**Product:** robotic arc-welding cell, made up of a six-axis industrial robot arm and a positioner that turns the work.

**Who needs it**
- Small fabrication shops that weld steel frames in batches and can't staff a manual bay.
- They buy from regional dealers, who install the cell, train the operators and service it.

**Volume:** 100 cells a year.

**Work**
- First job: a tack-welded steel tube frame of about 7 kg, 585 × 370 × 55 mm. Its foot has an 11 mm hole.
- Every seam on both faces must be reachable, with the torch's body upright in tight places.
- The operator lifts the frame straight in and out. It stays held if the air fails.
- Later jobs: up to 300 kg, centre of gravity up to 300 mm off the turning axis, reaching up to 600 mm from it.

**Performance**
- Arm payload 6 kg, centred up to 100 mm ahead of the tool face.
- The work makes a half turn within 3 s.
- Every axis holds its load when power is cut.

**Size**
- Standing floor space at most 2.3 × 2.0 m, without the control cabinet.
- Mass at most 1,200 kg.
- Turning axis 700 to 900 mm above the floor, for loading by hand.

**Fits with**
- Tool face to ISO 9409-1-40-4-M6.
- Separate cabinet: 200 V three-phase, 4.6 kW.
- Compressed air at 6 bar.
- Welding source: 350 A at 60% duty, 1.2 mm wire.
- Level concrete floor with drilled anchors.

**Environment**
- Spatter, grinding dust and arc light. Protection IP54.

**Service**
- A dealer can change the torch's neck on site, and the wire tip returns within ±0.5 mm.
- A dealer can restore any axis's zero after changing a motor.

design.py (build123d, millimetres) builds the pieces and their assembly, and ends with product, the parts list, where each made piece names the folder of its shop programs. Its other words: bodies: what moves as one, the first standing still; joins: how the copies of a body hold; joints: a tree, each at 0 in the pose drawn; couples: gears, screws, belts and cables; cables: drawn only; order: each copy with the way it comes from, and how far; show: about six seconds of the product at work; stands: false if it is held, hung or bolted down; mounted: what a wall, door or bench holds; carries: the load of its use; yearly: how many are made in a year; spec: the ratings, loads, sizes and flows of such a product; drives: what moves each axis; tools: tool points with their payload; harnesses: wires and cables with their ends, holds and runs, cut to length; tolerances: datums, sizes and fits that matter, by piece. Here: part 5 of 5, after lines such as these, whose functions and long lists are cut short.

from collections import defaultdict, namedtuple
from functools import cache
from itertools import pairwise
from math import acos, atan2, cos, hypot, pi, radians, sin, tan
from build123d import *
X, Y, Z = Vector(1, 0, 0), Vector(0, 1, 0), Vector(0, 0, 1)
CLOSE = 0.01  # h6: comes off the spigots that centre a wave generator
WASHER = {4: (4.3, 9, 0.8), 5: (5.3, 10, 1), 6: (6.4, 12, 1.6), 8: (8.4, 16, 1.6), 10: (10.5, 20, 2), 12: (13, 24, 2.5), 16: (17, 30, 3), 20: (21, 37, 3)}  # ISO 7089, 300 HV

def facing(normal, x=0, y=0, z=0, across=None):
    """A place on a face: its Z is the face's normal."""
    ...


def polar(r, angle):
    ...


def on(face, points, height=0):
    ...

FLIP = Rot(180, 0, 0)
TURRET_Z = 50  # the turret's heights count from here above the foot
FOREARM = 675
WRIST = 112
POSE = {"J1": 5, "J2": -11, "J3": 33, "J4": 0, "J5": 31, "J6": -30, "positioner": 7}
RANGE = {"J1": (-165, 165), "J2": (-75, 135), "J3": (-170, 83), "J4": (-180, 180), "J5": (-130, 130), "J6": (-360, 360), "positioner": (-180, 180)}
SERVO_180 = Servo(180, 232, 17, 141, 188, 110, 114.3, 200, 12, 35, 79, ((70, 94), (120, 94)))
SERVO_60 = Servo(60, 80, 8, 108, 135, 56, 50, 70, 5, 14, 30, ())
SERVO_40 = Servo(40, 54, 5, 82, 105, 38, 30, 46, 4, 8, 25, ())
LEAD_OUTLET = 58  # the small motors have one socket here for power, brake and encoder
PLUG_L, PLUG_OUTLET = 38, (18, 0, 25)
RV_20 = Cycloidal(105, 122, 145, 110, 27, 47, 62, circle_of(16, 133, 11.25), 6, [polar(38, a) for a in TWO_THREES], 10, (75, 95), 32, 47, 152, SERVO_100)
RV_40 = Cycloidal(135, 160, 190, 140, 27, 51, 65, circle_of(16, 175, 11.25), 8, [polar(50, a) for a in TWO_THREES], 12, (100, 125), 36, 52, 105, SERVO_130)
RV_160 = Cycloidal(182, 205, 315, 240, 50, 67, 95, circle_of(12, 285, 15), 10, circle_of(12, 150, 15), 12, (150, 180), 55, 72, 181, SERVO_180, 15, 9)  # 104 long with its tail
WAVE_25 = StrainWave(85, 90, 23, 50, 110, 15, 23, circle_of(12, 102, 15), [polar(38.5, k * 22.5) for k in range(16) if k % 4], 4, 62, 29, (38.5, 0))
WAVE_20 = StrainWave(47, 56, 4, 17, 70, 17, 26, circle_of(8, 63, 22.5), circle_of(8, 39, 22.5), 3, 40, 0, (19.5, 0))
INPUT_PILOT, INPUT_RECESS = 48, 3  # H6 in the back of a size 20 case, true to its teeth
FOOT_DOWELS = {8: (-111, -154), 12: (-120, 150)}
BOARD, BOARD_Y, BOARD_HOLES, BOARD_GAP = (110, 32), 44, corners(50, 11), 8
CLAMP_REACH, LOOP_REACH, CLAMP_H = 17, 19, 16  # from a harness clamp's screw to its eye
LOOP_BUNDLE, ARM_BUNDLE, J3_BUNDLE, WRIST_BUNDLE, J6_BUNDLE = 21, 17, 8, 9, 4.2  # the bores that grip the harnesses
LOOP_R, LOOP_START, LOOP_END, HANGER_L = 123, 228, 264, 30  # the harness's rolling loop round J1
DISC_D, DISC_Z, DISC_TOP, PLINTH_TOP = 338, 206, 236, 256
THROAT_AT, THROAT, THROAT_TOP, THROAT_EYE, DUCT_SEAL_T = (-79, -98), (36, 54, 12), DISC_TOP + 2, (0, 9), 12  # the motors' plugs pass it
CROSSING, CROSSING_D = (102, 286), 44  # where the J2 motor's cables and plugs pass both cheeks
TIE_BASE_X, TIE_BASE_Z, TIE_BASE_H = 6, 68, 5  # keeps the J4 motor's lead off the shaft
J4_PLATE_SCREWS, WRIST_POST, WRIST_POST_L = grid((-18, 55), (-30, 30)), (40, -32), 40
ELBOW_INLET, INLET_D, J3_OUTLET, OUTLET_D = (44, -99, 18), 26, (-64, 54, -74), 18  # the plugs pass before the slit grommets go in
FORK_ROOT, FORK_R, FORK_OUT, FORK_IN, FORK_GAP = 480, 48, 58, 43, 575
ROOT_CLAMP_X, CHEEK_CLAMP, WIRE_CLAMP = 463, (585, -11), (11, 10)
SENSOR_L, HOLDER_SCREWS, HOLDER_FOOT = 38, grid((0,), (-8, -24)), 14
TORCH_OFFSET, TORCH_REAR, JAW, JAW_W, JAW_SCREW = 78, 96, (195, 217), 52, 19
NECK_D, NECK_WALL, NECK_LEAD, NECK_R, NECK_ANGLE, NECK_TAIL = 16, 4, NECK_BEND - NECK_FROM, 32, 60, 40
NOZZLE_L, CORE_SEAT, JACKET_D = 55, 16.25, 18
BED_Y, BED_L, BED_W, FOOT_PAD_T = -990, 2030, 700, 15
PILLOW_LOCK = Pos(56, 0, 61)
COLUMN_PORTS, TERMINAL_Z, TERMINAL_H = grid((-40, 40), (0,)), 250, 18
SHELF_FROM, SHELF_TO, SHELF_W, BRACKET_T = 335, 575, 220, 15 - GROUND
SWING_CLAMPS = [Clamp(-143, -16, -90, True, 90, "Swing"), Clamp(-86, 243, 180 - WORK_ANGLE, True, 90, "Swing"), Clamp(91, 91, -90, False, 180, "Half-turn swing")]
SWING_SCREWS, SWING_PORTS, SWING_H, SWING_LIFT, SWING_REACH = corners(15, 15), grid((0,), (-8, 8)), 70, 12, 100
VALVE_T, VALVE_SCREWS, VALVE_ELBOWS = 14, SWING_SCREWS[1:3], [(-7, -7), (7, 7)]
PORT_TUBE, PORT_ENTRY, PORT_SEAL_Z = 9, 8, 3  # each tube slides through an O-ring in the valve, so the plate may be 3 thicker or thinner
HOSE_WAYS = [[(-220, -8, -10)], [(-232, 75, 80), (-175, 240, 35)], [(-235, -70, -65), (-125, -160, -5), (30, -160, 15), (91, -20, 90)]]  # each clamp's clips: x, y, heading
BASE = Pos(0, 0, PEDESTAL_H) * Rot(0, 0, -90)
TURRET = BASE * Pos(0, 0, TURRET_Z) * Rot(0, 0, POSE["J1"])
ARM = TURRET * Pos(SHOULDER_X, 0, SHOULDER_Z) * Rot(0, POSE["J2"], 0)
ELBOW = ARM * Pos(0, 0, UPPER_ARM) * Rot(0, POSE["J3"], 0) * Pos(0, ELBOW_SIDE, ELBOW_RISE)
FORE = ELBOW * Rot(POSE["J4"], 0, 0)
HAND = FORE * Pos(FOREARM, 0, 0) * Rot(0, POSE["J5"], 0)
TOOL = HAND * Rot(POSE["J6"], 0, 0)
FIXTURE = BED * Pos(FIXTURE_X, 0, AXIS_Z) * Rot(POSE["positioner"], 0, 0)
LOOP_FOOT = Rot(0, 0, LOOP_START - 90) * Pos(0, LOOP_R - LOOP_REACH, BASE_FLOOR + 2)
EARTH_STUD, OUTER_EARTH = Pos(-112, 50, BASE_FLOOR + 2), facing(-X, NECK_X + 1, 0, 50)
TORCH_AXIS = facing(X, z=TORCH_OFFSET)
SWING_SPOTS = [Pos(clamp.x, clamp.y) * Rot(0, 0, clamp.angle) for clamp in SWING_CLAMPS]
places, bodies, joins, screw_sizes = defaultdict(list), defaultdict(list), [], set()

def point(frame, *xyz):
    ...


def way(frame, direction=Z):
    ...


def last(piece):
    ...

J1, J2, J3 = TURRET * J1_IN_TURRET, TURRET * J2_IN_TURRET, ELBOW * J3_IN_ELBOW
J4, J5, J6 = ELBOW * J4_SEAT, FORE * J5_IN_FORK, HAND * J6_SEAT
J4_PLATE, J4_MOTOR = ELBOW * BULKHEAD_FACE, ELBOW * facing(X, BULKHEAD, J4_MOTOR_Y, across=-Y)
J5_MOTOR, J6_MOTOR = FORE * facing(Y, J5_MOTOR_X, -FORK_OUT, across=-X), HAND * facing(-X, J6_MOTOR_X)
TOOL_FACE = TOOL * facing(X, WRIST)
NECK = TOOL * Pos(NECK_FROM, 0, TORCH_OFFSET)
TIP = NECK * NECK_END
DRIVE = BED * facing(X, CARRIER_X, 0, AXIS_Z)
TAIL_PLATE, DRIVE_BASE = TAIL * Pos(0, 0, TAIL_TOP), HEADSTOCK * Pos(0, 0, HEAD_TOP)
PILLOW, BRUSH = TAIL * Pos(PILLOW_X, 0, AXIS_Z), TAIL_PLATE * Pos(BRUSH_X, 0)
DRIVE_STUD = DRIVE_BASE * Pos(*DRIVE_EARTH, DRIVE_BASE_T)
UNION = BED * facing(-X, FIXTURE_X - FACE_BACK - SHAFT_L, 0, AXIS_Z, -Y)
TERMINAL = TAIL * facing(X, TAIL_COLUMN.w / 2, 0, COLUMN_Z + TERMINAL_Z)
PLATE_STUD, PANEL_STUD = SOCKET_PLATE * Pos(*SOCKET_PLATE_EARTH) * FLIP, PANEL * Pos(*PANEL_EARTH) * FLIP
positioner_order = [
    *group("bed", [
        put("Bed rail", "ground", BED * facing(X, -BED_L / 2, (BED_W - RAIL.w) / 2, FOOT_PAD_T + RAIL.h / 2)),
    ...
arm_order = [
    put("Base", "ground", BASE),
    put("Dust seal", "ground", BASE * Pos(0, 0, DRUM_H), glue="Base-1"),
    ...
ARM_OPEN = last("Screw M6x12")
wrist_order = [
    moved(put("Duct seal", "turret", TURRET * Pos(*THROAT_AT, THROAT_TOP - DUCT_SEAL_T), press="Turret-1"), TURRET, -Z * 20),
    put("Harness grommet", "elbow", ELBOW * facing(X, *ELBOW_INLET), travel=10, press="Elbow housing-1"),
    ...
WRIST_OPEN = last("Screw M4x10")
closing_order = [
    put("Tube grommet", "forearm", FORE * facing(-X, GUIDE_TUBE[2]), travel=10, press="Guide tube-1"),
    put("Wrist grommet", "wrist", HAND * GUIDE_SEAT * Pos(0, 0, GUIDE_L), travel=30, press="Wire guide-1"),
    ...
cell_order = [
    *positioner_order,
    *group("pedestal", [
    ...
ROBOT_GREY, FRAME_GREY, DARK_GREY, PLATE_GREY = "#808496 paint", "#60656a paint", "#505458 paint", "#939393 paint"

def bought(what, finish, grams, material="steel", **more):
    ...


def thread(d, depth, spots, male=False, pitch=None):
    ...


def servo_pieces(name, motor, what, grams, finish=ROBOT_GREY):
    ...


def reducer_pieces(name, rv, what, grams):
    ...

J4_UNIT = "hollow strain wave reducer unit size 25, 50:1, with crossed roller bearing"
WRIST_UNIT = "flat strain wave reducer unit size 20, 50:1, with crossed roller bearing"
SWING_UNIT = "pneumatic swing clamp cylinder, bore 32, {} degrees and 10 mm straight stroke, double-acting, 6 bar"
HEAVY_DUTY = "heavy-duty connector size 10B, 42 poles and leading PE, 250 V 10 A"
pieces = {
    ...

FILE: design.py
    **servo_pieces("J4", SERVO_60, "AC servo motor 60 frame, tapped flange, 200 V 400 W 1.27 N m 3000 rpm (6000 top) with 24 V brake 1.3 N m", 1700, "black paint"),
    **servo_pieces("Wrist", SERVO_40, "AC servo motor 40 frame 200 V 150 W 0.48 N m 3000 rpm (6000 top) with 24 V brake 0.48 N m", 700, "black paint"),
    **servo_pieces("Positioner", SERVO_180, "AC servo motor 180 frame 200 V 2500 W 12 N m 2000 rpm (3000 top) with 24 V brake 24 N m", 17000, DARK_GREY),
    **reducer_pieces("Main", RV_40, "two-stage cycloidal reducer size 40, 121:1, 412 N m", 9300),
    **reducer_pieces("Elbow", RV_20, "two-stage cycloidal reducer size 20, 121:1, 167 N m", 4700),
    **reducer_pieces("Positioner", RV_160, "two-stage cycloidal reducer size 160, 171:1, 1568 N m", 26400),
    "J4 reducer case": bought(J4_UNIT, "steel", 900),
    "J4 reducer output": bought(J4_UNIT, "steel", 800, threads=thread(4, 10, on(FLIP, WAVE_25.taps))),
    "J4 wave generator": bought(J4_UNIT, "steel", 370),
    "J4 output seal": bought("radial shaft seal DIN 3760 A 85 x 105 x 7", "black rubber", 35, "rubber FKM"),
    "Wrist reducer case": bought(WRIST_UNIT, "steel", 300),
    "Wrist reducer output": bought(WRIST_UNIT, "steel", 220, threads=thread(3, 7.5, on(FLIP, WAVE_20.taps))),
    "J5 wave generator": bought(WRIST_UNIT, "steel", 55),
    "J5 input bearing": bought(WRIST_UNIT, "steel", 40),
    "J6 wave generator": bought(WRIST_UNIT, "steel", 70),
    "J4 bearing outer ring": bought("ball bearing 6907 2RS 35 x 55 x 10", "steel", 45),
    "J4 bearing inner ring": bought("ball bearing 6907 2RS 35 x 55 x 10", "steel", 30),
    "J5 bearing outer ring": bought("ball bearing 6808 2RS 40 x 52 x 7", "steel", 20),
    "J5 bearing inner ring": bought("ball bearing 6808 2RS 40 x 52 x 7", "steel", 14),
    "J4 belt": bought("toothed belt HTD 330-5M-9", "black rubber", 12, "rubber CR"),
    "J5 belt": bought("toothed belt HTD 400-5M-9", "black rubber", 14, "rubber CR"),
    "Pillow block": bought("pillow block bearing UCP220", "#2f9c78 paint", 13000, "cast iron"),
    "Pillow block insert": bought("pillow block bearing UCP220", "steel", 4000, threads=thread(10, 11, [PILLOW_LOCK])),
    "Brush holder": bought("sprung earth brush set 400 A, insulated from its foot", "brass", 350, "brass"),
    "Earth brush": bought("sprung earth brush set 400 A, insulated from its foot", "copper", 110, "copper graphite"),
    "Union housing": bought("two-passage pneumatic rotary union with torque arm", "aluminium", 180, "aluminium"),
    "Union rotor": bought("two-passage pneumatic rotary union with torque arm", "steel", 350),
    "Shoulder screw": bought("shoulder screw ISO 7379 8 x 16, thread M6", "blackened steel", 14, threads=thread(6, 11, [Pos()], True)),
    "Air manifold": bought("two-gallery air manifold with push-in fittings", "aluminium", 180, "aluminium"),
    **{f"{clamp.kind} cylinder": bought(SWING_UNIT.format(clamp.swing), "aluminium", 330, "aluminium") for clamp in SWING_CLAMPS},
    **{f"{clamp.kind} rod": bought(SWING_UNIT.format(clamp.swing), "zinc steel", 220) for clamp in SWING_CLAMPS},
    "Lock valve": bought("twin pilot-operated check valve, flange mounted, with plug-in ports and swivel elbows", "aluminium", 80, "aluminium"),
    "Port O-ring": {"bought": f"ORING {PORT_TUBE}x1.5"},
    "Hose clip": bought("cushioned steel hose clip 12", "zinc steel", 14),
    "Motor plug": bought("angled circular servo plug M23, keyed", ROBOT_GREY, 90, "zinc", threads=thread(22, 10, [FLIP], pitch=1)),
    "Bulkhead housing": bought(HEAVY_DUTY + ", bulkhead housing", ROBOT_GREY, 90, "aluminium"),
    "Locking clip": bought("locking clip for a size 10B connector", ROBOT_GREY, 15, "PA6-GF30"),
    "Socket insert": bought(HEAVY_DUTY + ", crimp insert", "grey plastic", 70, "PC"),
    "Plug hood": bought(HEAVY_DUTY + ", hood with insert and gland", "#9ca0b8 paint", 280, "aluminium"),
    "User socket": bought("square flange socket, 4 poles, with flying leads", DARK_GREY, 35, "zinc"),
    "Stand socket": bought("circular panel socket M23, rear thread M25 x 1.5", "nickel", 70, "brass", threads=thread(25, 8, [Pos()], True, 1.5)),
    "Earth terminal": bought("insulated stand-off terminal M10, 400 A", "red plastic", 45, "bakelite", threads=thread(10, 8, [Pos()], True) + thread(10, 17, [Pos(0, 0, TERMINAL_H)])),
    "Air coupling": bought("push-in bulkhead air coupling M16 x 1.5", "nickel", 35, "brass", threads=thread(16, 8, [Pos()], True, 1.5)),
    "Harness clamp": bought(f"cushioned cable clamp {ARM_BUNDLE} with hinged snap lid", "black plastic", 13, "PA6"),
    "Loop clamp": bought(f"cushioned cable clamp {LOOP_BUNDLE} with hinged snap lid", "black plastic", 15, "PA6"),
    "Tie base": bought("self-adhesive cable tie base 12 x 12", "black plastic", 0.6, "PA6"),
    "Wrist clamp": bought(f"wrap-round cable clamp {WRIST_BUNDLE}", "black plastic", 2, "PA6"),
    "Wire clamp": bought("wrap-round cable clamp 4", "black plastic", 2, "PA6"),
    "Harness grommet": bought(f"slit cable grommet {ARM_BUNDLE} x {INLET_D}", "black rubber", 5, "rubber NBR"),
    "Branch grommet": bought(f"slit cable grommet {J3_BUNDLE} x {OUTLET_D}", "black rubber", 3, "rubber NBR"),
    "Wrist grommet": bought("slit strain relief grommet 4 x 27", "black rubber", 6, "rubber NBR"),
    "Tube grommet": bought("slit cable grommet 17 x 21", "black rubber", 2, "rubber NBR"),
    "Wrist post": bought("hexagon spacer M4 x 40", "zinc steel", 12, threads=thread(4, 8, [Pos()], True) + thread(4, 12, [Pos(0, 0, WRIST_POST_L)])),
    "Clamp post": bought(f"hexagon spacer M6 x {HANGER_L}", "zinc steel", 30, threads=thread(6, 10, [Pos()], True) + thread(6, 18, [Pos(0, 0, HANGER_L)])),
    "Board spacer": bought("hexagon spacer M3 x 8", "brass", 2, "brass", threads=thread(3, 5, [Pos()], True) + thread(3, 7, [Pos(0, 0, BOARD_GAP)])),
    "Stop buffer": bought("polyurethane buffer sleeve 16 x 28 x 26, 95 Shore A", "black rubber", 10, "TPU"),
    "Dust seal": bought("axial lip seal ring 310 x 323", "black rubber", 12, "rubber NBR"),
    "Grease nipple": bought("grease nipple DIN 71412 A M8", "zinc steel", 4, threads=thread(8, 5.5, [Pos()], True)),
    "Eye bolt": bought("lifting eye bolt DIN 580 M8", "zinc steel", 60, threads=thread(8, 13, [Pos()], True)),
    "Collision sensor": bought("spring-loaded torch collision sensor, 24 V opening contact", "#8c888c paint", 520, "aluminium", threads=thread(6, 14, on(Pos(), HOLDER_SCREWS, SENSOR_L))),
    "Gas diffuser": bought("MIG tip holder with gas diffuser and insulated nozzle seat", "nickel", 35, "brass",
                           threads=thread(NECK_D, 10, [facing(-Z, z=-10)], pitch=1) + thread(16, 10, [Pos(0, 0, 14)], True, 1) + thread(6, 8, [Pos(0, 0, 30)])),
    "Contact tip": bought("MIG contact tip M6, 1.2 wire", "copper", 9, "copper", threads=thread(6, 7, [Pos(0, 0, 30)], True)),
    "Gas nozzle": bought("MIG gas nozzle, conical 13", "nickel", 50, "copper", threads=thread(16, 10, [facing(-Z, z=4)], pitch=1)),
    "Earth lock washer": bought("serrated lock washer DIN 6798 A 6.4", "zinc steel", 0.4),
    "Button screw M3x6": {"bought": "ISO7380 M3x6"},
    **{f"Washer M{d}": {"bought": f"ISO7089 M{d}"} for d in WASHER},
    **{f"Foot dowel {d}": {"bought": f"ISO2338 {d}x40"} for d in FOOT_DOWELS},
    **{f"Dowel {size}": {"bought": f"ISO2338 {size}"} for size in ("3x8", "4x12", "4x16", "10x30", "10x40")},
    **{f"Set screw {size}": {"bought": f"ISO4026 {size}"} for size in ("M4x8", "M4x12", "M5x6", "M8x8", "M10x12")},
    **{f"Screw M{d}x{length}": {"bought": f"ISO4762 M{d}x{length}"} for d, length in sorted(screw_sizes)},
}


def axis(name, on_body, moves, frame, direction):
    joint = {"name": name, "type": "hinge", "on": on_body, "moves": moves, "at": point(frame), "axis": way(frame, direction)}
    if name in RANGE:
        joint["range"] = [limit - POSE[name] for limit in RANGE[name]]
    if name in MOVED_FIRST:
        joint["after"] = MOVED_FIRST[name]
    return joint


def swing(number):
    spot, clamp = FIXTURE * SWING_SPOTS[number - 1] * Pos(0, 0, SWING_H / 2), SWING_CLAMPS[number - 1]
    return {"name": f"clamp {number}", "type": "screw", "on": "fixture", "moves": f"clamp {number}", "at": point(spot), "axis": way(spot),
            "pitch": -360 / clamp.swing * SWING_LIFT, "range": [0, clamp.swing] if clamp.is_open else [-clamp.swing, 0], "after": CLEAR_OF_WORK}


def drive(joint, motor, copy, rated, peak, speed):
    return {"joint": joint, "by": [f"{motor} motor-{copy}", f"{motor} rotor-{copy}"], "rated": rated, "peak": peak, "speed": speed, "brake": True}


def geared(follows, joint, ratio, *between):
    return {"follows": follows, "drive": joint, "ratio": ratio, "between": between, "unit": True}


def torch_bore(d, finish, reach):
    spots = [TOOL * TORCH_AXIS * Pos(0, 0, TORCH_REAR), NECK * facing(X, NECK_LEAD), TIP * Pos(0, 0, -NECK_TAIL), TIP * Pos(0, 0, reach)]
    return {"d": d, "finish": finish, "through": [["tool", point(spot), way(spot)] for spot in spots]}


def arm_at(*angles):
    return {f"J{k}": angle for k, angle in enumerate(angles, 1)}


# The ranges are the controller's limits; J1, J2 and J3 meet their buffers just beyond them.
# The arm has its whole range beside the positioner, and J5 with the torch turned to the side.
CLEAR_OF_WORK = {"J3": -30}
MOVED_FIRST = {"J2": {"J1": 85, "J3": -130}, "J3": {"J1": 85}, "J5": {**CLEAR_OF_WORK, "J6": 120}, "J6": CLEAR_OF_WORK, "positioner": CLEAR_OF_WORK}


def end(copy, by, frame, at=(0, 0, 0), out=Z, **more):
    return {"on": copy, "by": by, "at": point(frame, *at), "out": way(frame, out), **more}


def plug(number, motor, keyed):
    return end(motor, "M23 8", places["Motor plug"][number - 1], PLUG_OUTLET, X, drawn=f"Motor plug-{number}", keyed=keyed)


def small_plug(copy, motor, frame, **more):
    return end(copy, "Micro-Fit 2x7", frame, (motor.frame / 2 + 4, 0, LEAD_OUTLET), X, row=way(frame), **more)


def fitting(copy, frame, at=(0, 0, 0), out=Z):
    return end(copy, "fitting", frame, at, out)


def held(piece, number, reach=CLAMP_REACH, height=CLAMP_H, along=X, **more):
    spot = places[piece][number - 1]
    return {"by": f"{piece}-{number}", "at": point(spot, 0, reach, height), "along": way(spot, along), **more}


def sealed(piece, reach=0, height=-2):
    return held(piece, 1, reach, height, Z, after=f"{piece}-1")


def breakout(frame, at, along):
    return {"at": point(frame, *at), "along": way(frame, Vector(along).normalized())}


def led(frame, *points):
    return [point(frame, *p) for p in points]


def braided(*via):
    return {"via": list(via), "cover": "braid"}


def sleeved(*via):
    """In a closed spatter sleeve of silicone on glass braid; glands and grommets seal on it."""
    return {"via": list(via), "cover": "sleeve"}


def motor_wires(axis, source, first, to, pin, size, amps, brake_size, brake_amps, earth=None):
    """Three phases, the brake's pair, and earth: from the next pin, or from the earth splice."""
    cores = [("U", f"{size} red", amps), ("V", f"{size} white", amps), ("W", f"{size} black", amps), ("BRAKE+", f"{brake_size} yellow", brake_amps), ("BRAKE-", f"{brake_size} blue", brake_amps)]
    return [*[[f"{axis}_{net}", f"{source}.{first + k}", f"{to}.{pin + k}", wire, load] for k, (net, wire, load) in enumerate(cores)],
            ["PE", earth or f"{source}.{first + 5}", f"{to}.{pin + 5}", f"{size} green-yellow"]]


ENCODER_NETS, CORE_COLOURS = ("5V", "0V", "D+", "D-", "SCREEN"), ("red", "black", "blue", "violet", "grey")
CABLE_D = {"5x0.14": 4.7, "4x0.14": 4.4, "5x0.08": 4}


def signal_cable(name, source, first, to, pin=1, nets=ENCODER_NETS, mm2=0.14):
    """The screen's drain wire has a pin of its own in every plug."""
    size = f"{len(nets)}x{mm2}"
    cores = [[f"{name}_{net}", str(first + k), str(pin + k), colour, 0.1] for k, (net, colour) in enumerate(zip(nets, CORE_COLOURS))]
    return {"kind": f"{size} screened twisted-pair robot cable", "d": CABLE_D[size], "from": source, "to": to, "cores": cores}


def signal_wires(name, source, to, pin, size, nets=ENCODER_NETS):
    return [[f"{name}_{net}", f"{source}.{k + 1}", f"{to}.{pin + k}", f"{size} {colour}", 0.1] for k, (net, colour) in enumerate(zip(nets, CORE_COLOURS))]


def backup_wires(source, first, to, pin):
    return [[net, f"{source}.{first + k}", f"{to}.{pin + k}", f"{AWG26} {colour}", 0.001] for k, (net, colour) in enumerate((("VBAT", "orange"), ("GND", "brown")))]


# The plug pairs under the rear cap: the harness beyond, poles, place, the way the main harness leaves, and the row.
ELBOW_PLUGS = {"wrist power": ("Wrist", "2x6", (-112, 45, -22), -Y, Z), "wrist signal": ("Wrist", "2x6", (-98, 45, -28), -Y, Z),
               "J3 power": ("J3 leads", "2x3", (-66, 0, -52), -Y, X), "J3 signal": ("J3 leads", "2x4", (-62, 0, -65), -Y, X),
               "user": ("User lead", "2x2", (-80, -48, 26), X, Z)}


def elbow_plugs(harness):
    """One harness's halves of the pairs."""
    main = harness == "Robot"
    return {name: {"by": f"Micro-Fit {poles}", "body": "elbow", "at": point(ELBOW, *at), "out": way(ELBOW, out if main else -out), "row": way(ELBOW, row),
                   "mates": f"{beyond if main else 'Robot'}.{name}", "keyed": "socket contacts" if main == ("power" in name) else "pin contacts"}
            for name, (beyond, poles, at, out, row) in ELBOW_PLUGS.items() if harness in ("Robot", beyond)}


def earthed(spot, out):
    return end(f"Earth lock washer-{places['Earth lock washer'].index(spot) + 1}", "ring M6", spot, (0, 0, 0.7), out, row=way(spot))


def air_hose(d, start, finish):
    return {"kind": f"flame-resistant PU hose {d}x{d - 2}", "d": d, "from": start, "to": finish}


def hose(name, start, finish, run, after):
    return {"name": name, "after": after, "ends": {"in": start, "out": finish}, "holds": {}, "runs": [run], "cables": [air_hose(8, "in", "out")]}


def clamp_lines(number, outlet, toward, lengths):
    """A clamp's two hoses, clipped under the plate 50 or more from its windows."""
    first = sum(map(len, HOSE_WAYS[:number - 1]))
    holds = {f"clip {k}": held("Hose clip", first + k) for k in range(1, len(HOSE_WAYS[number - 1]) + 1)}
    clips, valve, ends, runs = list(holds), places["Lock valve"][number - 1], {}, []
    elbows = sorted(VALVE_ELBOWS, key=lambda elbow: toward.cross(Vector(elbow)).Z)
    for job, side, elbow, lead, tail in zip(("shut", "open"), (-6, 6), elbows, lengths[0], lengths[-1]):
        ends[f"{job} in"] = fitting("Air manifold-1", MANIFOLD_SPOT, (15, -outlet - side, 11), X)
        ends[f"{job} out"] = fitting(f"Lock valve-{number}", valve, Vector(*elbow, VALVE_T + 7) + toward * 6, toward)
        runs += [sleeved(f"{job} in", lead, clips[0]), sleeved(clips[-1], tail, f"{job} out")]
    runs += [sleeved(a, length, b) for (a, b), length in zip(pairwise(clips), lengths[1:-1])]
    return {"name": f"Clamp lines {number}", "after": last("Hose clip"), "ends": ends, "holds": holds, "runs": runs,
            "cables": [air_hose(6, f"{job} in", f"{job} out") for job in ("shut", "open")]}


AWG16, AWG18, AWG22, AWG24, AWG26, AWG28 = (f"AWG{size} PTFE flex" for size in (16, 18, 22, 24, 26, 28))
J3_CORES, WRIST_CORES, EARTH_WIRE = (AWG18, 4, AWG24, 0.8), (AWG24, 1.6, AWG24, 0.3), "2.5 mm2 flex green-yellow"
# axis: end and first pin for power and for the encoder; the motor's wire and its amps at the joint's rated torque, and the brake's
MOTOR_LEADS = {"J1": (("p1", 1), ("e1", 1), (AWG16, 7.3, AWG24, 0.8)), "J2": (("p2", 1), ("e2", 1), (AWG16, 7.3, AWG24, 0.8)),
               "J3": (("J3 power", 1), ("J3 signal", 1), J3_CORES), "J4": (("m4", 1), ("m4", 7), (AWG22, 1.6, AWG24, 0.4)),
               "J5": (("wrist power", 1), ("wrist signal", 1), WRIST_CORES), "J6": (("wrist power", 7), ("wrist signal", 6), WRIST_CORES)}
BACKUP_LEADS = (("e1", 6), ("e2", 6), ("J3 signal", 6), ("m4", 12), ("wrist signal", 11))  # J5 and J6 share the last pair
LOOP_LOW, LOOP_HIGH, LOOP_TURN = LOOP_FOOT.position.Z + CLAMP_H, TURRET_Z + DISC_Z - HANGER_L - CLAMP_H, 350
J1_LOOP = [(*polar(LOOP_R, a), z) for a, z in [*[(a, LOOP_LOW) for a in range(260, LOOP_TURN, 30)],
                                               *[(LOOP_TURN + polar(42, a)[0], (LOOP_HIGH + LOOP_LOW + polar(LOOP_HIGH - LOOP_LOW, a)[1]) / 2) for a in range(-90, 91, 30)],
                                               *[(a, LOOP_HIGH) for a in range(LOOP_TURN - 30, 280, -30)]]]
J5_COIL = [(FOREARM + polar(r, a)[0], y, polar(r, a)[1]) for r, a, y in ((50, 150, 67), (34, 90, 66), (33, 30, 66), (33, -30, 67), (33, -90, 70), (32, -150, 75), (26, -200, 78), (12, -240, 74))]
MANIFOLD_SPOT = places["Air manifold"][0]

# Supplies, all from the cabinet, which is left out; it has the fuses, and its stop circuit, with the fence's gate, cuts the amplifiers and drops the brakes:
#   200 V three-phase, 22 A peak at J1 and J2, 20 A at J3, 7 A at J4, 4 A at J5 and J6: one amplifier an axis, through socket x1
#   200 V three-phase, 40 A peak: the seventh amplifier, through the headstock's power socket
#   24 V, 4.7 A: one brake output an axis, beside its motor's wires
#   5 V, 0.7 A, and serial data: one encoder input an axis, through socket x2 and the headstock's encoder socket
#   3.6 V, 0.4 mA: the cell on the battery board keeps the robot's six turn counts; the positioner's cell is in its amplifier
#   24 V, 0.1 A: the collision sensor's contact, on a safety input by way of the torch cable; four spare cores end at the user socket
#   welding current, 350 A at 60 % duty: in at the torch core, back from the earth brush to the terminal on the tailstock;
#     the locators' seats and all bolted faces between work and stub shaft are masked against paint
#   earth: from the leading PE contact of x1 through a crimped splice to studs in the base and the connector panel and to the six motors;
#     likewise to the drive base, the headstock's socket plate and its motor; the base has a second stud outside
#   air, 6 bar: to the outlet on the elbow, and from the cabinet's 5/2 valve through the rotary union to the swing clamps;
#     a lock valve on each cylinder keeps it shut if a hose bursts, and the pressure switch beside the 5/2 valve stops the cycle
harnesses = [
    {"name": "Robot", "after": ARM_OPEN,
     "ends": {**{f"x{k}": end(f"Bulkhead housing-{k}", "heavy-duty 42", spot, out=-Z, drawn=f"Socket insert-{k}", amps=10, keyed="coding pins")
                 for k, spot in enumerate(places["Socket insert"], 1)},
              "cell": {"board": "Battery board-1", "ref": "J1"},
              "pe": {"by": "splice", **breakout(BASE, (-195, 38, 128), (1, -0.3, -0.2))},
              "earth": earthed(BASE * EARTH_STUD, -X), "panel": earthed(PANEL_STUD, -Y),
              "air in": fitting("Air coupling-4", places["Air coupling"][3], (0, 0, -8), -Z),
              "air out": fitting("Air coupling-3", places["Air coupling"][2], (0, 0, -8), -Z),
              "p1": plug(3, "Main motor-1", "power insert"), "e1": plug(4, "Main motor-1", "signal insert"),
              "p2": plug(5, "Main motor-2", "power insert"), "e2": plug(6, "Main motor-2", "signal insert"),
              "m4": small_plug("J4 motor-1", SERVO_60, J4_MOTOR), **elbow_plugs("Robot")},
     "holds": {"base": breakout(BASE, (-132, -22, 90), (0.4, -0.8, -0.8)),
               "floor": held("Loop clamp", 1, LOOP_REACH, after="Duct seal-1"), "hanger": held("Loop clamp", 2, LOOP_REACH, after="Duct seal-1"),
               "throat": sealed("Duct seal", THROAT_EYE[1], DUCT_SEAL_T / 2),
               "turret": breakout(TURRET, (-79, -100, 268), (0, -0.6, 1)),
               **{name: held("Harness clamp", k, after="Harness grommet-1") for k, name in enumerate(("duct", "shoulder", "arm"), 1)},
               "j1": breakout(TURRET, (-88, -45, 352), (-0.2, 0.8, 1)), "j2": breakout(TURRET, (CROSSING[0], 130, CROSSING[1] + 5), (0, 1, 0.4)),
               "inlet": sealed("Harness grommet"),
               "elbow": breakout(ELBOW, (2, -87, 12), (-1, 0.65, -0.3)),
               "roof": {"tie": "Tie base-1", **breakout(ELBOW, (TIE_BASE_X, 0, TIE_BASE_Z - 4), Y)},
               "plate": held("Wrist clamp", 1, *WIRE_CLAMP, after="J4 belt-1")},

     "runs": [["x1", 47, "pe", 105, "base"], ["x2", 125, "base"], ["air in", 120, "base"], ["cell", 145, "base"], ["earth", 120, "base"], ["panel", 125, "base"],
              braided("base", 115, "floor"),
              braided("floor", 728, *led(BASE, *J1_LOOP), "hanger"),
              sleeved("hanger", 120, "throat", 38.2, "turret"),
              sleeved("turret", 123, *led(TURRET, (-76, -110, 300), (-74, -91, 324)), "j1"),
              sleeved("j1", 93, "p1"), sleeved("j1", 160, "e1"),
              sleeved("turret", 455, *led(TURRET, (-57, -110, 295), (20, -115, 285), (75, -122, 286), (CROSSING[0], -83, CROSSING[1]), (CROSSING[0], 100, CROSSING[1])), "j2"),
              sleeved("j2", 85, "p2"), sleeved("j2", 140, "e2"),
              sleeved("turret", 115, *led(TURRET, (-76, -135, 310)), "duct"),
              sleeved("duct", 305, *led(TURRET, (50, -175, 335), (140, -195, 390)), "shoulder"),
              sleeved("shoulder", 530, *led(ARM, (0, -170, 110), (0, -172, 430), (0, -130, 510)), "arm"),
              sleeved("arm", 430, *led(ARM, (10, -140, 620)), *led(ELBOW, (110, -135, -30), (95, -105, 15)), "inlet"),
              ["inlet", 43, "elbow"],
              ["elbow", 95, *led(ELBOW, (-35, -56, 18)), "user"],
              ["elbow", 195, *led(ELBOW, (-12, -55, -10), (15, -45, -15), (24, -74, 4)), "air out"],
              sleeved("elbow", 127, *led(ELBOW, (-20, -55, 25)), "roof", 108, *led(ELBOW, (24, 29, 34)), "m4"),
              *[sleeved("elbow", 138, *led(ELBOW, (-35, -52, -28), (-60, -30, -52)), f"J3 {kind}") for kind in ("power", "signal")],
              ["elbow", 69, "plate"],
              *[["plate", 138, *led(ELBOW, (-85, -48, -18), (-103, -15, -26)), f"wrist {kind}"] for kind in ("power", "signal")]],
     "wires": [["PE", "x1.PE", "pe.1", EARTH_WIRE], ["PE", "pe.1", "earth.1", EARTH_WIRE], ["PE", "pe.1", "panel.1", EARTH_WIRE],
               *[wire for k, (axis, (power, _, cores)) in enumerate(MOTOR_LEADS.items()) for wire in motor_wires(axis, "x1", 7 * k + 1, *power, *cores, "pe.1")],
               *[wire for k, lead in enumerate(BACKUP_LEADS) for wire in backup_wires("cell", 2 * k + 1, *lead)]],
     "cables": [*[signal_cable(axis, "x2", 5 * k + 1, *encoder) for k, (axis, (_, encoder, _)) in enumerate(MOTOR_LEADS.items())],
                signal_cable("USER", "x2", 31, "user", nets="ABCD"),
                {"kind": "black PU hose 6x4", "d": 6, "from": "air in", "to": "air out"}]},
    {"name": "J3 leads", "after": ARM_OPEN,
     "ends": {**elbow_plugs("J3 leads"), "p3": plug(7, "Elbow motor-1", "power insert"), "e3": plug(8, "Elbow motor-1", "signal insert")},
     "holds": {"outlet": sealed("Branch grommet"), "j3": breakout(ELBOW * Pos(*J3_OUTLET), (0, 25, 0), Y)},
     "runs": [["J3 power", 55, "outlet"], ["J3 signal", 46, "outlet"], sleeved("outlet", 27, "j3"), sleeved("j3", 90, "p3"), sleeved("j3", 165, "e3")],
     "wires": motor_wires("J3", "J3 power", 1, "p3", 1, *J3_CORES) + backup_wires("J3 signal", 6, "e3", 6),
     "cables": [signal_cable("J3", "J3 signal", 1, "e3")]},
    {"name": "User lead", "after": "User socket-1", "holds": {},
     "ends": {**elbow_plugs("User lead"), "socket": end("User socket-1", "lead", places["User socket"][0], (0, 0, -6), -Z, row=way(ELBOW, Y))},
     "runs": [["user", 140, *led(ELBOW, (-98, -48, 34), (-80, -48, 42), (-35, -62, 32), (-22, -86, 30)), "socket"]],
     "wires": signal_wires("USER", "user", "socket", 1, AWG24, "ABCD")},
    {"name": "Wrist", "after": WRIST_OPEN,
     "ends": {**elbow_plugs("Wrist"), "m5": small_plug("Wrist motor-1", SERVO_40, J5_MOTOR), "m6": small_plug("Wrist motor-2", SERVO_40, J6_MOTOR),
              # The jacket of the J6 encoder's cable ends here; its twisted pairs and drain wire go on through the coil.
              "jacket": {"by": "strip", "body": "forearm", **breakout(FORE, (CHEEK_CLAMP[0] - 20, FORK_OUT + WIRE_CLAMP[1], 0), X)}},
     "holds": {**{name: held(*clamp, *WIRE_CLAMP, after="Tube grommet-1") for name, *clamp in (("post", "Wrist clamp", 2), ("forearm", "Wrist clamp", 3), ("cheek", "Wire clamp", 1))},
               "head": sealed("Wrist grommet", height=-1.5)},
     "runs": [*[[f"wrist {kind}", 158, *led(ELBOW, (-103, 88, -20), (-103, 100, 0), (-104, 80, 22)), "post"] for kind in ("power", "signal")],
              ["post", 630, *led(ELBOW, (-110, 15, 10), (-90, 0, 0), (200, 0, 0)), "forearm"],
              ["forearm", 30.3, "m5"],
              ["forearm", 145, *led(FORE, (486, 30, 0), (510, 66, 0)), "jacket", 20, "cheek"],
              {"via": ["cheek", 315, *led(FORE, *J5_COIL), "head"], "cover": "twisted"},
              ["head", 16.5, "m6"]],
     "wires": [*[wire for axis, motor in (("J5", "m5"), ("J6", "m6")) for wire in motor_wires(axis, *MOTOR_LEADS[axis][0], motor, 1, *WRIST_CORES) + backup_wires(*BACKUP_LEADS[-1], motor, 12)],
               *signal_wires("J6", "jacket", "m6", 7, AWG28)],
     "cables": [signal_cable(axis, *MOTOR_LEADS[axis][1], *to, mm2=0.08) for axis, *to in (("J5", "m5", 7), ("J6", "jacket", 1))]},
    {"name": "Positioner power", "after": "Stand socket-2", "holds": {},
     "ends": {"socket": end("Stand socket-1", "solder", places["Stand socket"][0], (0, 0, -8), -Z, row=[0, 1, 0]), "plate": earthed(PLATE_STUD, -Y),
              "pe": {"by": "splice", **breakout(places["Stand socket"][0], (0, 0, -48), -Z)},
              "motor": {**plug(1, "Positioner motor-1", "power insert"), "after": "@socket plate"}, "earth": {**earthed(DRIVE_STUD, Y), "after": "@socket plate"}},
     "runs": [["socket", 40, "pe"], braided("pe", 305, *led(DRIVE_BASE, (75, -55, 0)), "motor"), ["pe", 270, *led(DRIVE_BASE, (80, -45, -60), (95, -62, 22)), "earth"], ["pe", 75, "plate"]],
     "wires": [*motor_wires("E1", "socket", 1, "motor", 1, "2.5 mm2 flex", 12.5, "0.5 mm2 flex", 1.3, "pe.1"),
               ["PE", "socket.PE", "pe.1", EARTH_WIRE], ["PE", "pe.1", "earth.1", EARTH_WIRE], ["PE", "pe.1", "plate.1", EARTH_WIRE]]},
    {"name": "Positioner encoder", "after": "Stand socket-2", "holds": {},
     "ends": {"socket": end("Stand socket-2", "solder", places["Stand socket"][1], (0, 0, -8), -Z, row=[0, 1, 0]),
              "motor": {**plug(2, "Positioner motor-1", "signal insert"), "after": "@socket plate"}},
     "runs": [["socket", 343, *led(DRIVE_BASE, (85, 55, 0)), "motor"]],
     "cables": [signal_cable("E1", "socket", 1, "motor")]},
    {"name": "Welding return", "after": "Bearing shim-1", "holds": {},
     "ends": {"brush": end("Brush holder-1", "lead", BRUSH, (2, 0, 0), -Z), "terminal": end("Earth terminal-1", "ring M10", TERMINAL, (0, 7, TERMINAL_H), Y, row=way(TERMINAL))},
     "runs": [["brush", 234, "terminal"]],
     "wires": [["WORK", "brush.1", "terminal.1", "95 mm2 silicone flex black", 271]]},
    {"name": "Collision sensor", "holds": {},
     "ends": {"sensor": end("Collision sensor-1", "lead", TOOL, (WRIST + 24, 0, 35)), "torch cable": {"by": "open", "body": "tool", "at": point(TOOL, TORCH_REAR, 0, 62), "out": way(TOOL, X)}},
     "runs": [["sensor", 55, "torch cable"]],
     "cables": [{"kind": "2x0.14 robot cable", "d": 3, "from": "sensor", "to": "torch cable", "cores": [["+24V", "1", "1", "brown", 0.1], ["CRASH", "2", "2", "white", 0.1]]}]},
    *[line for k, (job, side) in enumerate((("Clamp", 1), ("Release", -1))) for line in (
        hose(f"{job} supply", fitting(f"Air coupling-{k + 1}", places["Air coupling"][k], (0, 0, -8), -Z), fitting("Union housing-1", UNION, (-10 * side, 0, 34)),
             ["in", 455, *led(TAIL_PLATE, (-70, 25 * side, 0)), "out"], "Union housing-1"),
        hose(f"{job} feed", fitting("Union rotor-1", UNION, (-7 * side, 0, -20), -Z),
             {**fitting("Air manifold-1", MANIFOLD_SPOT, (-15, -7 * side, 11), -X), "after": "Union housing-1"},
             sleeved("in", 455, *led(FIXTURE, (-SHELF_TO - 8, 6 * side, -24)), "out"), last("Screw M20x90")))],
    clamp_lines(1, 0, Y, [(68, 69), (69, 81)]),
    clamp_lines(2, 28, X, [(84, 75), 185, (95, 86)]),
    clamp_lines(3, -28, X, [(68, 76), 152, 160, 168, (120, 105)]),
]

product = {
    "name": "Robotic welding cell: six-axis industrial robot arm with positioner",
    "yearly": 100,
    "pieces": pieces,
    "bodies": dict(bodies),
    "joins": joins,
    "joints": [
        axis("J1", "ground", "turret", J1 * Pos(0, 0, 40), Z),
        axis("J2", "turret", "upper arm", J2 * Pos(0, 0, 40), Z),
        axis("J3", "upper arm", "elbow", J3 * Pos(0, 0, 40), Z),
        axis("J4", "elbow", "forearm", J4 * Pos(0, 0, 20), -Z),
        axis("J5", "forearm", "wrist", HAND, Y),
        axis("J6", "wrist", "tool", J6 * Pos(0, 0, 10), -Z),
        axis("positioner", "ground", "fixture", DRIVE * Pos(0, 0, 35), Z),
        axis("J1 rotor", "turret", "J1 rotor", J1, Z),
        axis("J2 rotor", "turret", "J2 rotor", J2, Z),
        axis("J3 rotor", "elbow", "J3 rotor", J3, Z),
        axis("J4 shaft", "elbow", "J4 shaft", J4, -Z),
        axis("J4 rotor", "elbow", "J4 rotor", J4_MOTOR, Z),
        axis("J5 shaft", "forearm", "J5 shaft", J5, -Z),
        axis("J5 rotor", "forearm", "J5 rotor", J5_MOTOR, Z),
        axis("J6 rotor", "wrist", "J6 rotor", J6_MOTOR, -Z),
        axis("positioner rotor", "ground", "positioner rotor", DRIVE, Z),
        swing(1), swing(2), swing(3),
    ],
    "couples": [
        geared("J1 rotor", "J1", -121, "Main input gear-1", "Main reducer carrier-1"),
        geared("J2 rotor", "J2", 121, "Main input gear-2", "Main reducer carrier-2"),
        geared("J3 rotor", "J3", -121, "Elbow input gear-1", "Elbow reducer carrier-1"),
        geared("J4 shaft", "J4", -50, "J4 wave generator-1", "J4 reducer output-1"),
        {"follows": "J4 rotor", "drive": "J4 shaft", "between": ["J4 motor pulley-1", "J4 shaft pulley-1"], "belt": "J4 belt-1"},
        geared("J5 shaft", "J5", -50, "J5 wave generator-1", "Wrist reducer output-1"),
        {"follows": "J5 rotor", "drive": "J5 shaft", "between": ["J5 pulley-2", "J5 pulley-1"], "belt": "J5 belt-1"},
        geared("J6 rotor", "J6", -50, "J6 wave generator-1", "Wrist reducer output-2"),
        geared("positioner rotor", "positioner", 171, "Positioner input gear-1", "Positioner reducer carrier-1"),
    ],
    "drives": [
        drive("J1", "Main", 1, 412, 1029, 175),
        drive("J2", "Main", 2, 412, 1029, 175),
        drive("J3", "Elbow", 1, 167, 412, 185),
        drive("J4", "J4", 1, 39, 98, 330),
        drive("J5", "Wrist", 1, 17, 39, 360),
        drive("J6", "Wrist", 2, 17, 39, 600),
        drive("positioner", "Positioner", 1, 1568, 3920, 70),
        *[{"joint": f"clamp {k}", "by": [f"{clamp.kind} cylinder-{copy}", f"{clamp.kind} rod-{copy}"], "rated": 2, "peak": 2.9, "speed": 180}
          for k, (clamp, copy) in enumerate(zip(SWING_CLAMPS, (1, 2, 1)), 1)],
    ],
    "tools": [{"on": "Tool flange-1", "at": point(TOOL_FACE), "payload_kg": 6}, {"on": "Fixture plate-1", "at": point(FIXTURE, 60, -150, 0), "payload_kg": 300}],
    "carries": [{"on": ["Fixture plate-1"], "newtons": 3000}],
    "harnesses": harnesses,
    "cables": [torch_bore(4, "steel", 23), torch_bore(1.2, "copper", NOZZLE_L + 10)],  # the liner and the welding wire
    "order": cell_order,
    "show": [
        {"move": {**arm_at(0.9, -2.6, 8.5, 42.5, -20.4, 15.2), "clamp 1": 90, "clamp 2": 90, "positioner": -7}, "seconds": 0.8},
        {"move": arm_at(2.8, 0.2, 11.3, 43.6, -26.4, 16.2), "seconds": 0.3},
        {"move": arm_at(2.9, -8.8, 18.6, 43.2, -24.8, 16.1), "seconds": 1.2, "steady": True},
        {"move": arm_at(35, -20, -10, 0, 30, 60), "seconds": 0.7},
        {"move": {"positioner": 173}, "seconds": 2.6, "steady": True},
        {"move": arm_at(-5.7, -2.7, 8.2, -17, -19.4, 48.4), "seconds": 0.7},
        {"move": arm_at(-7.5, 3.1, 15.1, -18, -32.7, 47.2), "seconds": 0.3},
        {"move": arm_at(-7.4, -5.9, 22.2, -17.8, -30.7, 47.4), "seconds": 1.2, "steady": True},
        {"move": arm_at(-5.5, -11.7, 14.6, -16.1, -16.8, 47.8), "seconds": 0.3},
    ],
    "tolerances": {"together": [["Base", "Pedestal top"], ["Fixture plate", "Bracket shelf"]],
                   # Spigot and bore are turned in one chucking.
                   "J6 motor flange": {"features": [{"at": [(INPUT_PILOT - CLOSE) / 2, 0, 13.5], "size": "h6", "position": 0.02},
                                                    {"at": [SERVO_40.pilot / 2, 0, 2], "size": "H7", "position": 0.02}]}},
    "stands": False,
    "mounted": ["Floor plate-1", *[f"Bed foot-{k}" for k in range(1, 9)]],
    # The mass is an estimate: robot 145 kg, pedestal 140, positioner 600, fixture 135.
    # Above its seal the turret's duct is an open, drained way for the sleeved harness, and so is the upper arm.
    "spec": {"grams": 1020000, "size": [BED_L, 1765, None], "volts": 200, "watts": 4600, "ip": 54,
             "flows": [{"of": "shielding gas", "bar": 0.3, "in": point(TOOL, TORCH_REAR + 6, 0, TORCH_OFFSET), "out": point(TIP, 0, 0, NOZZLE_L - 1), "bore": 1.5}]},
}
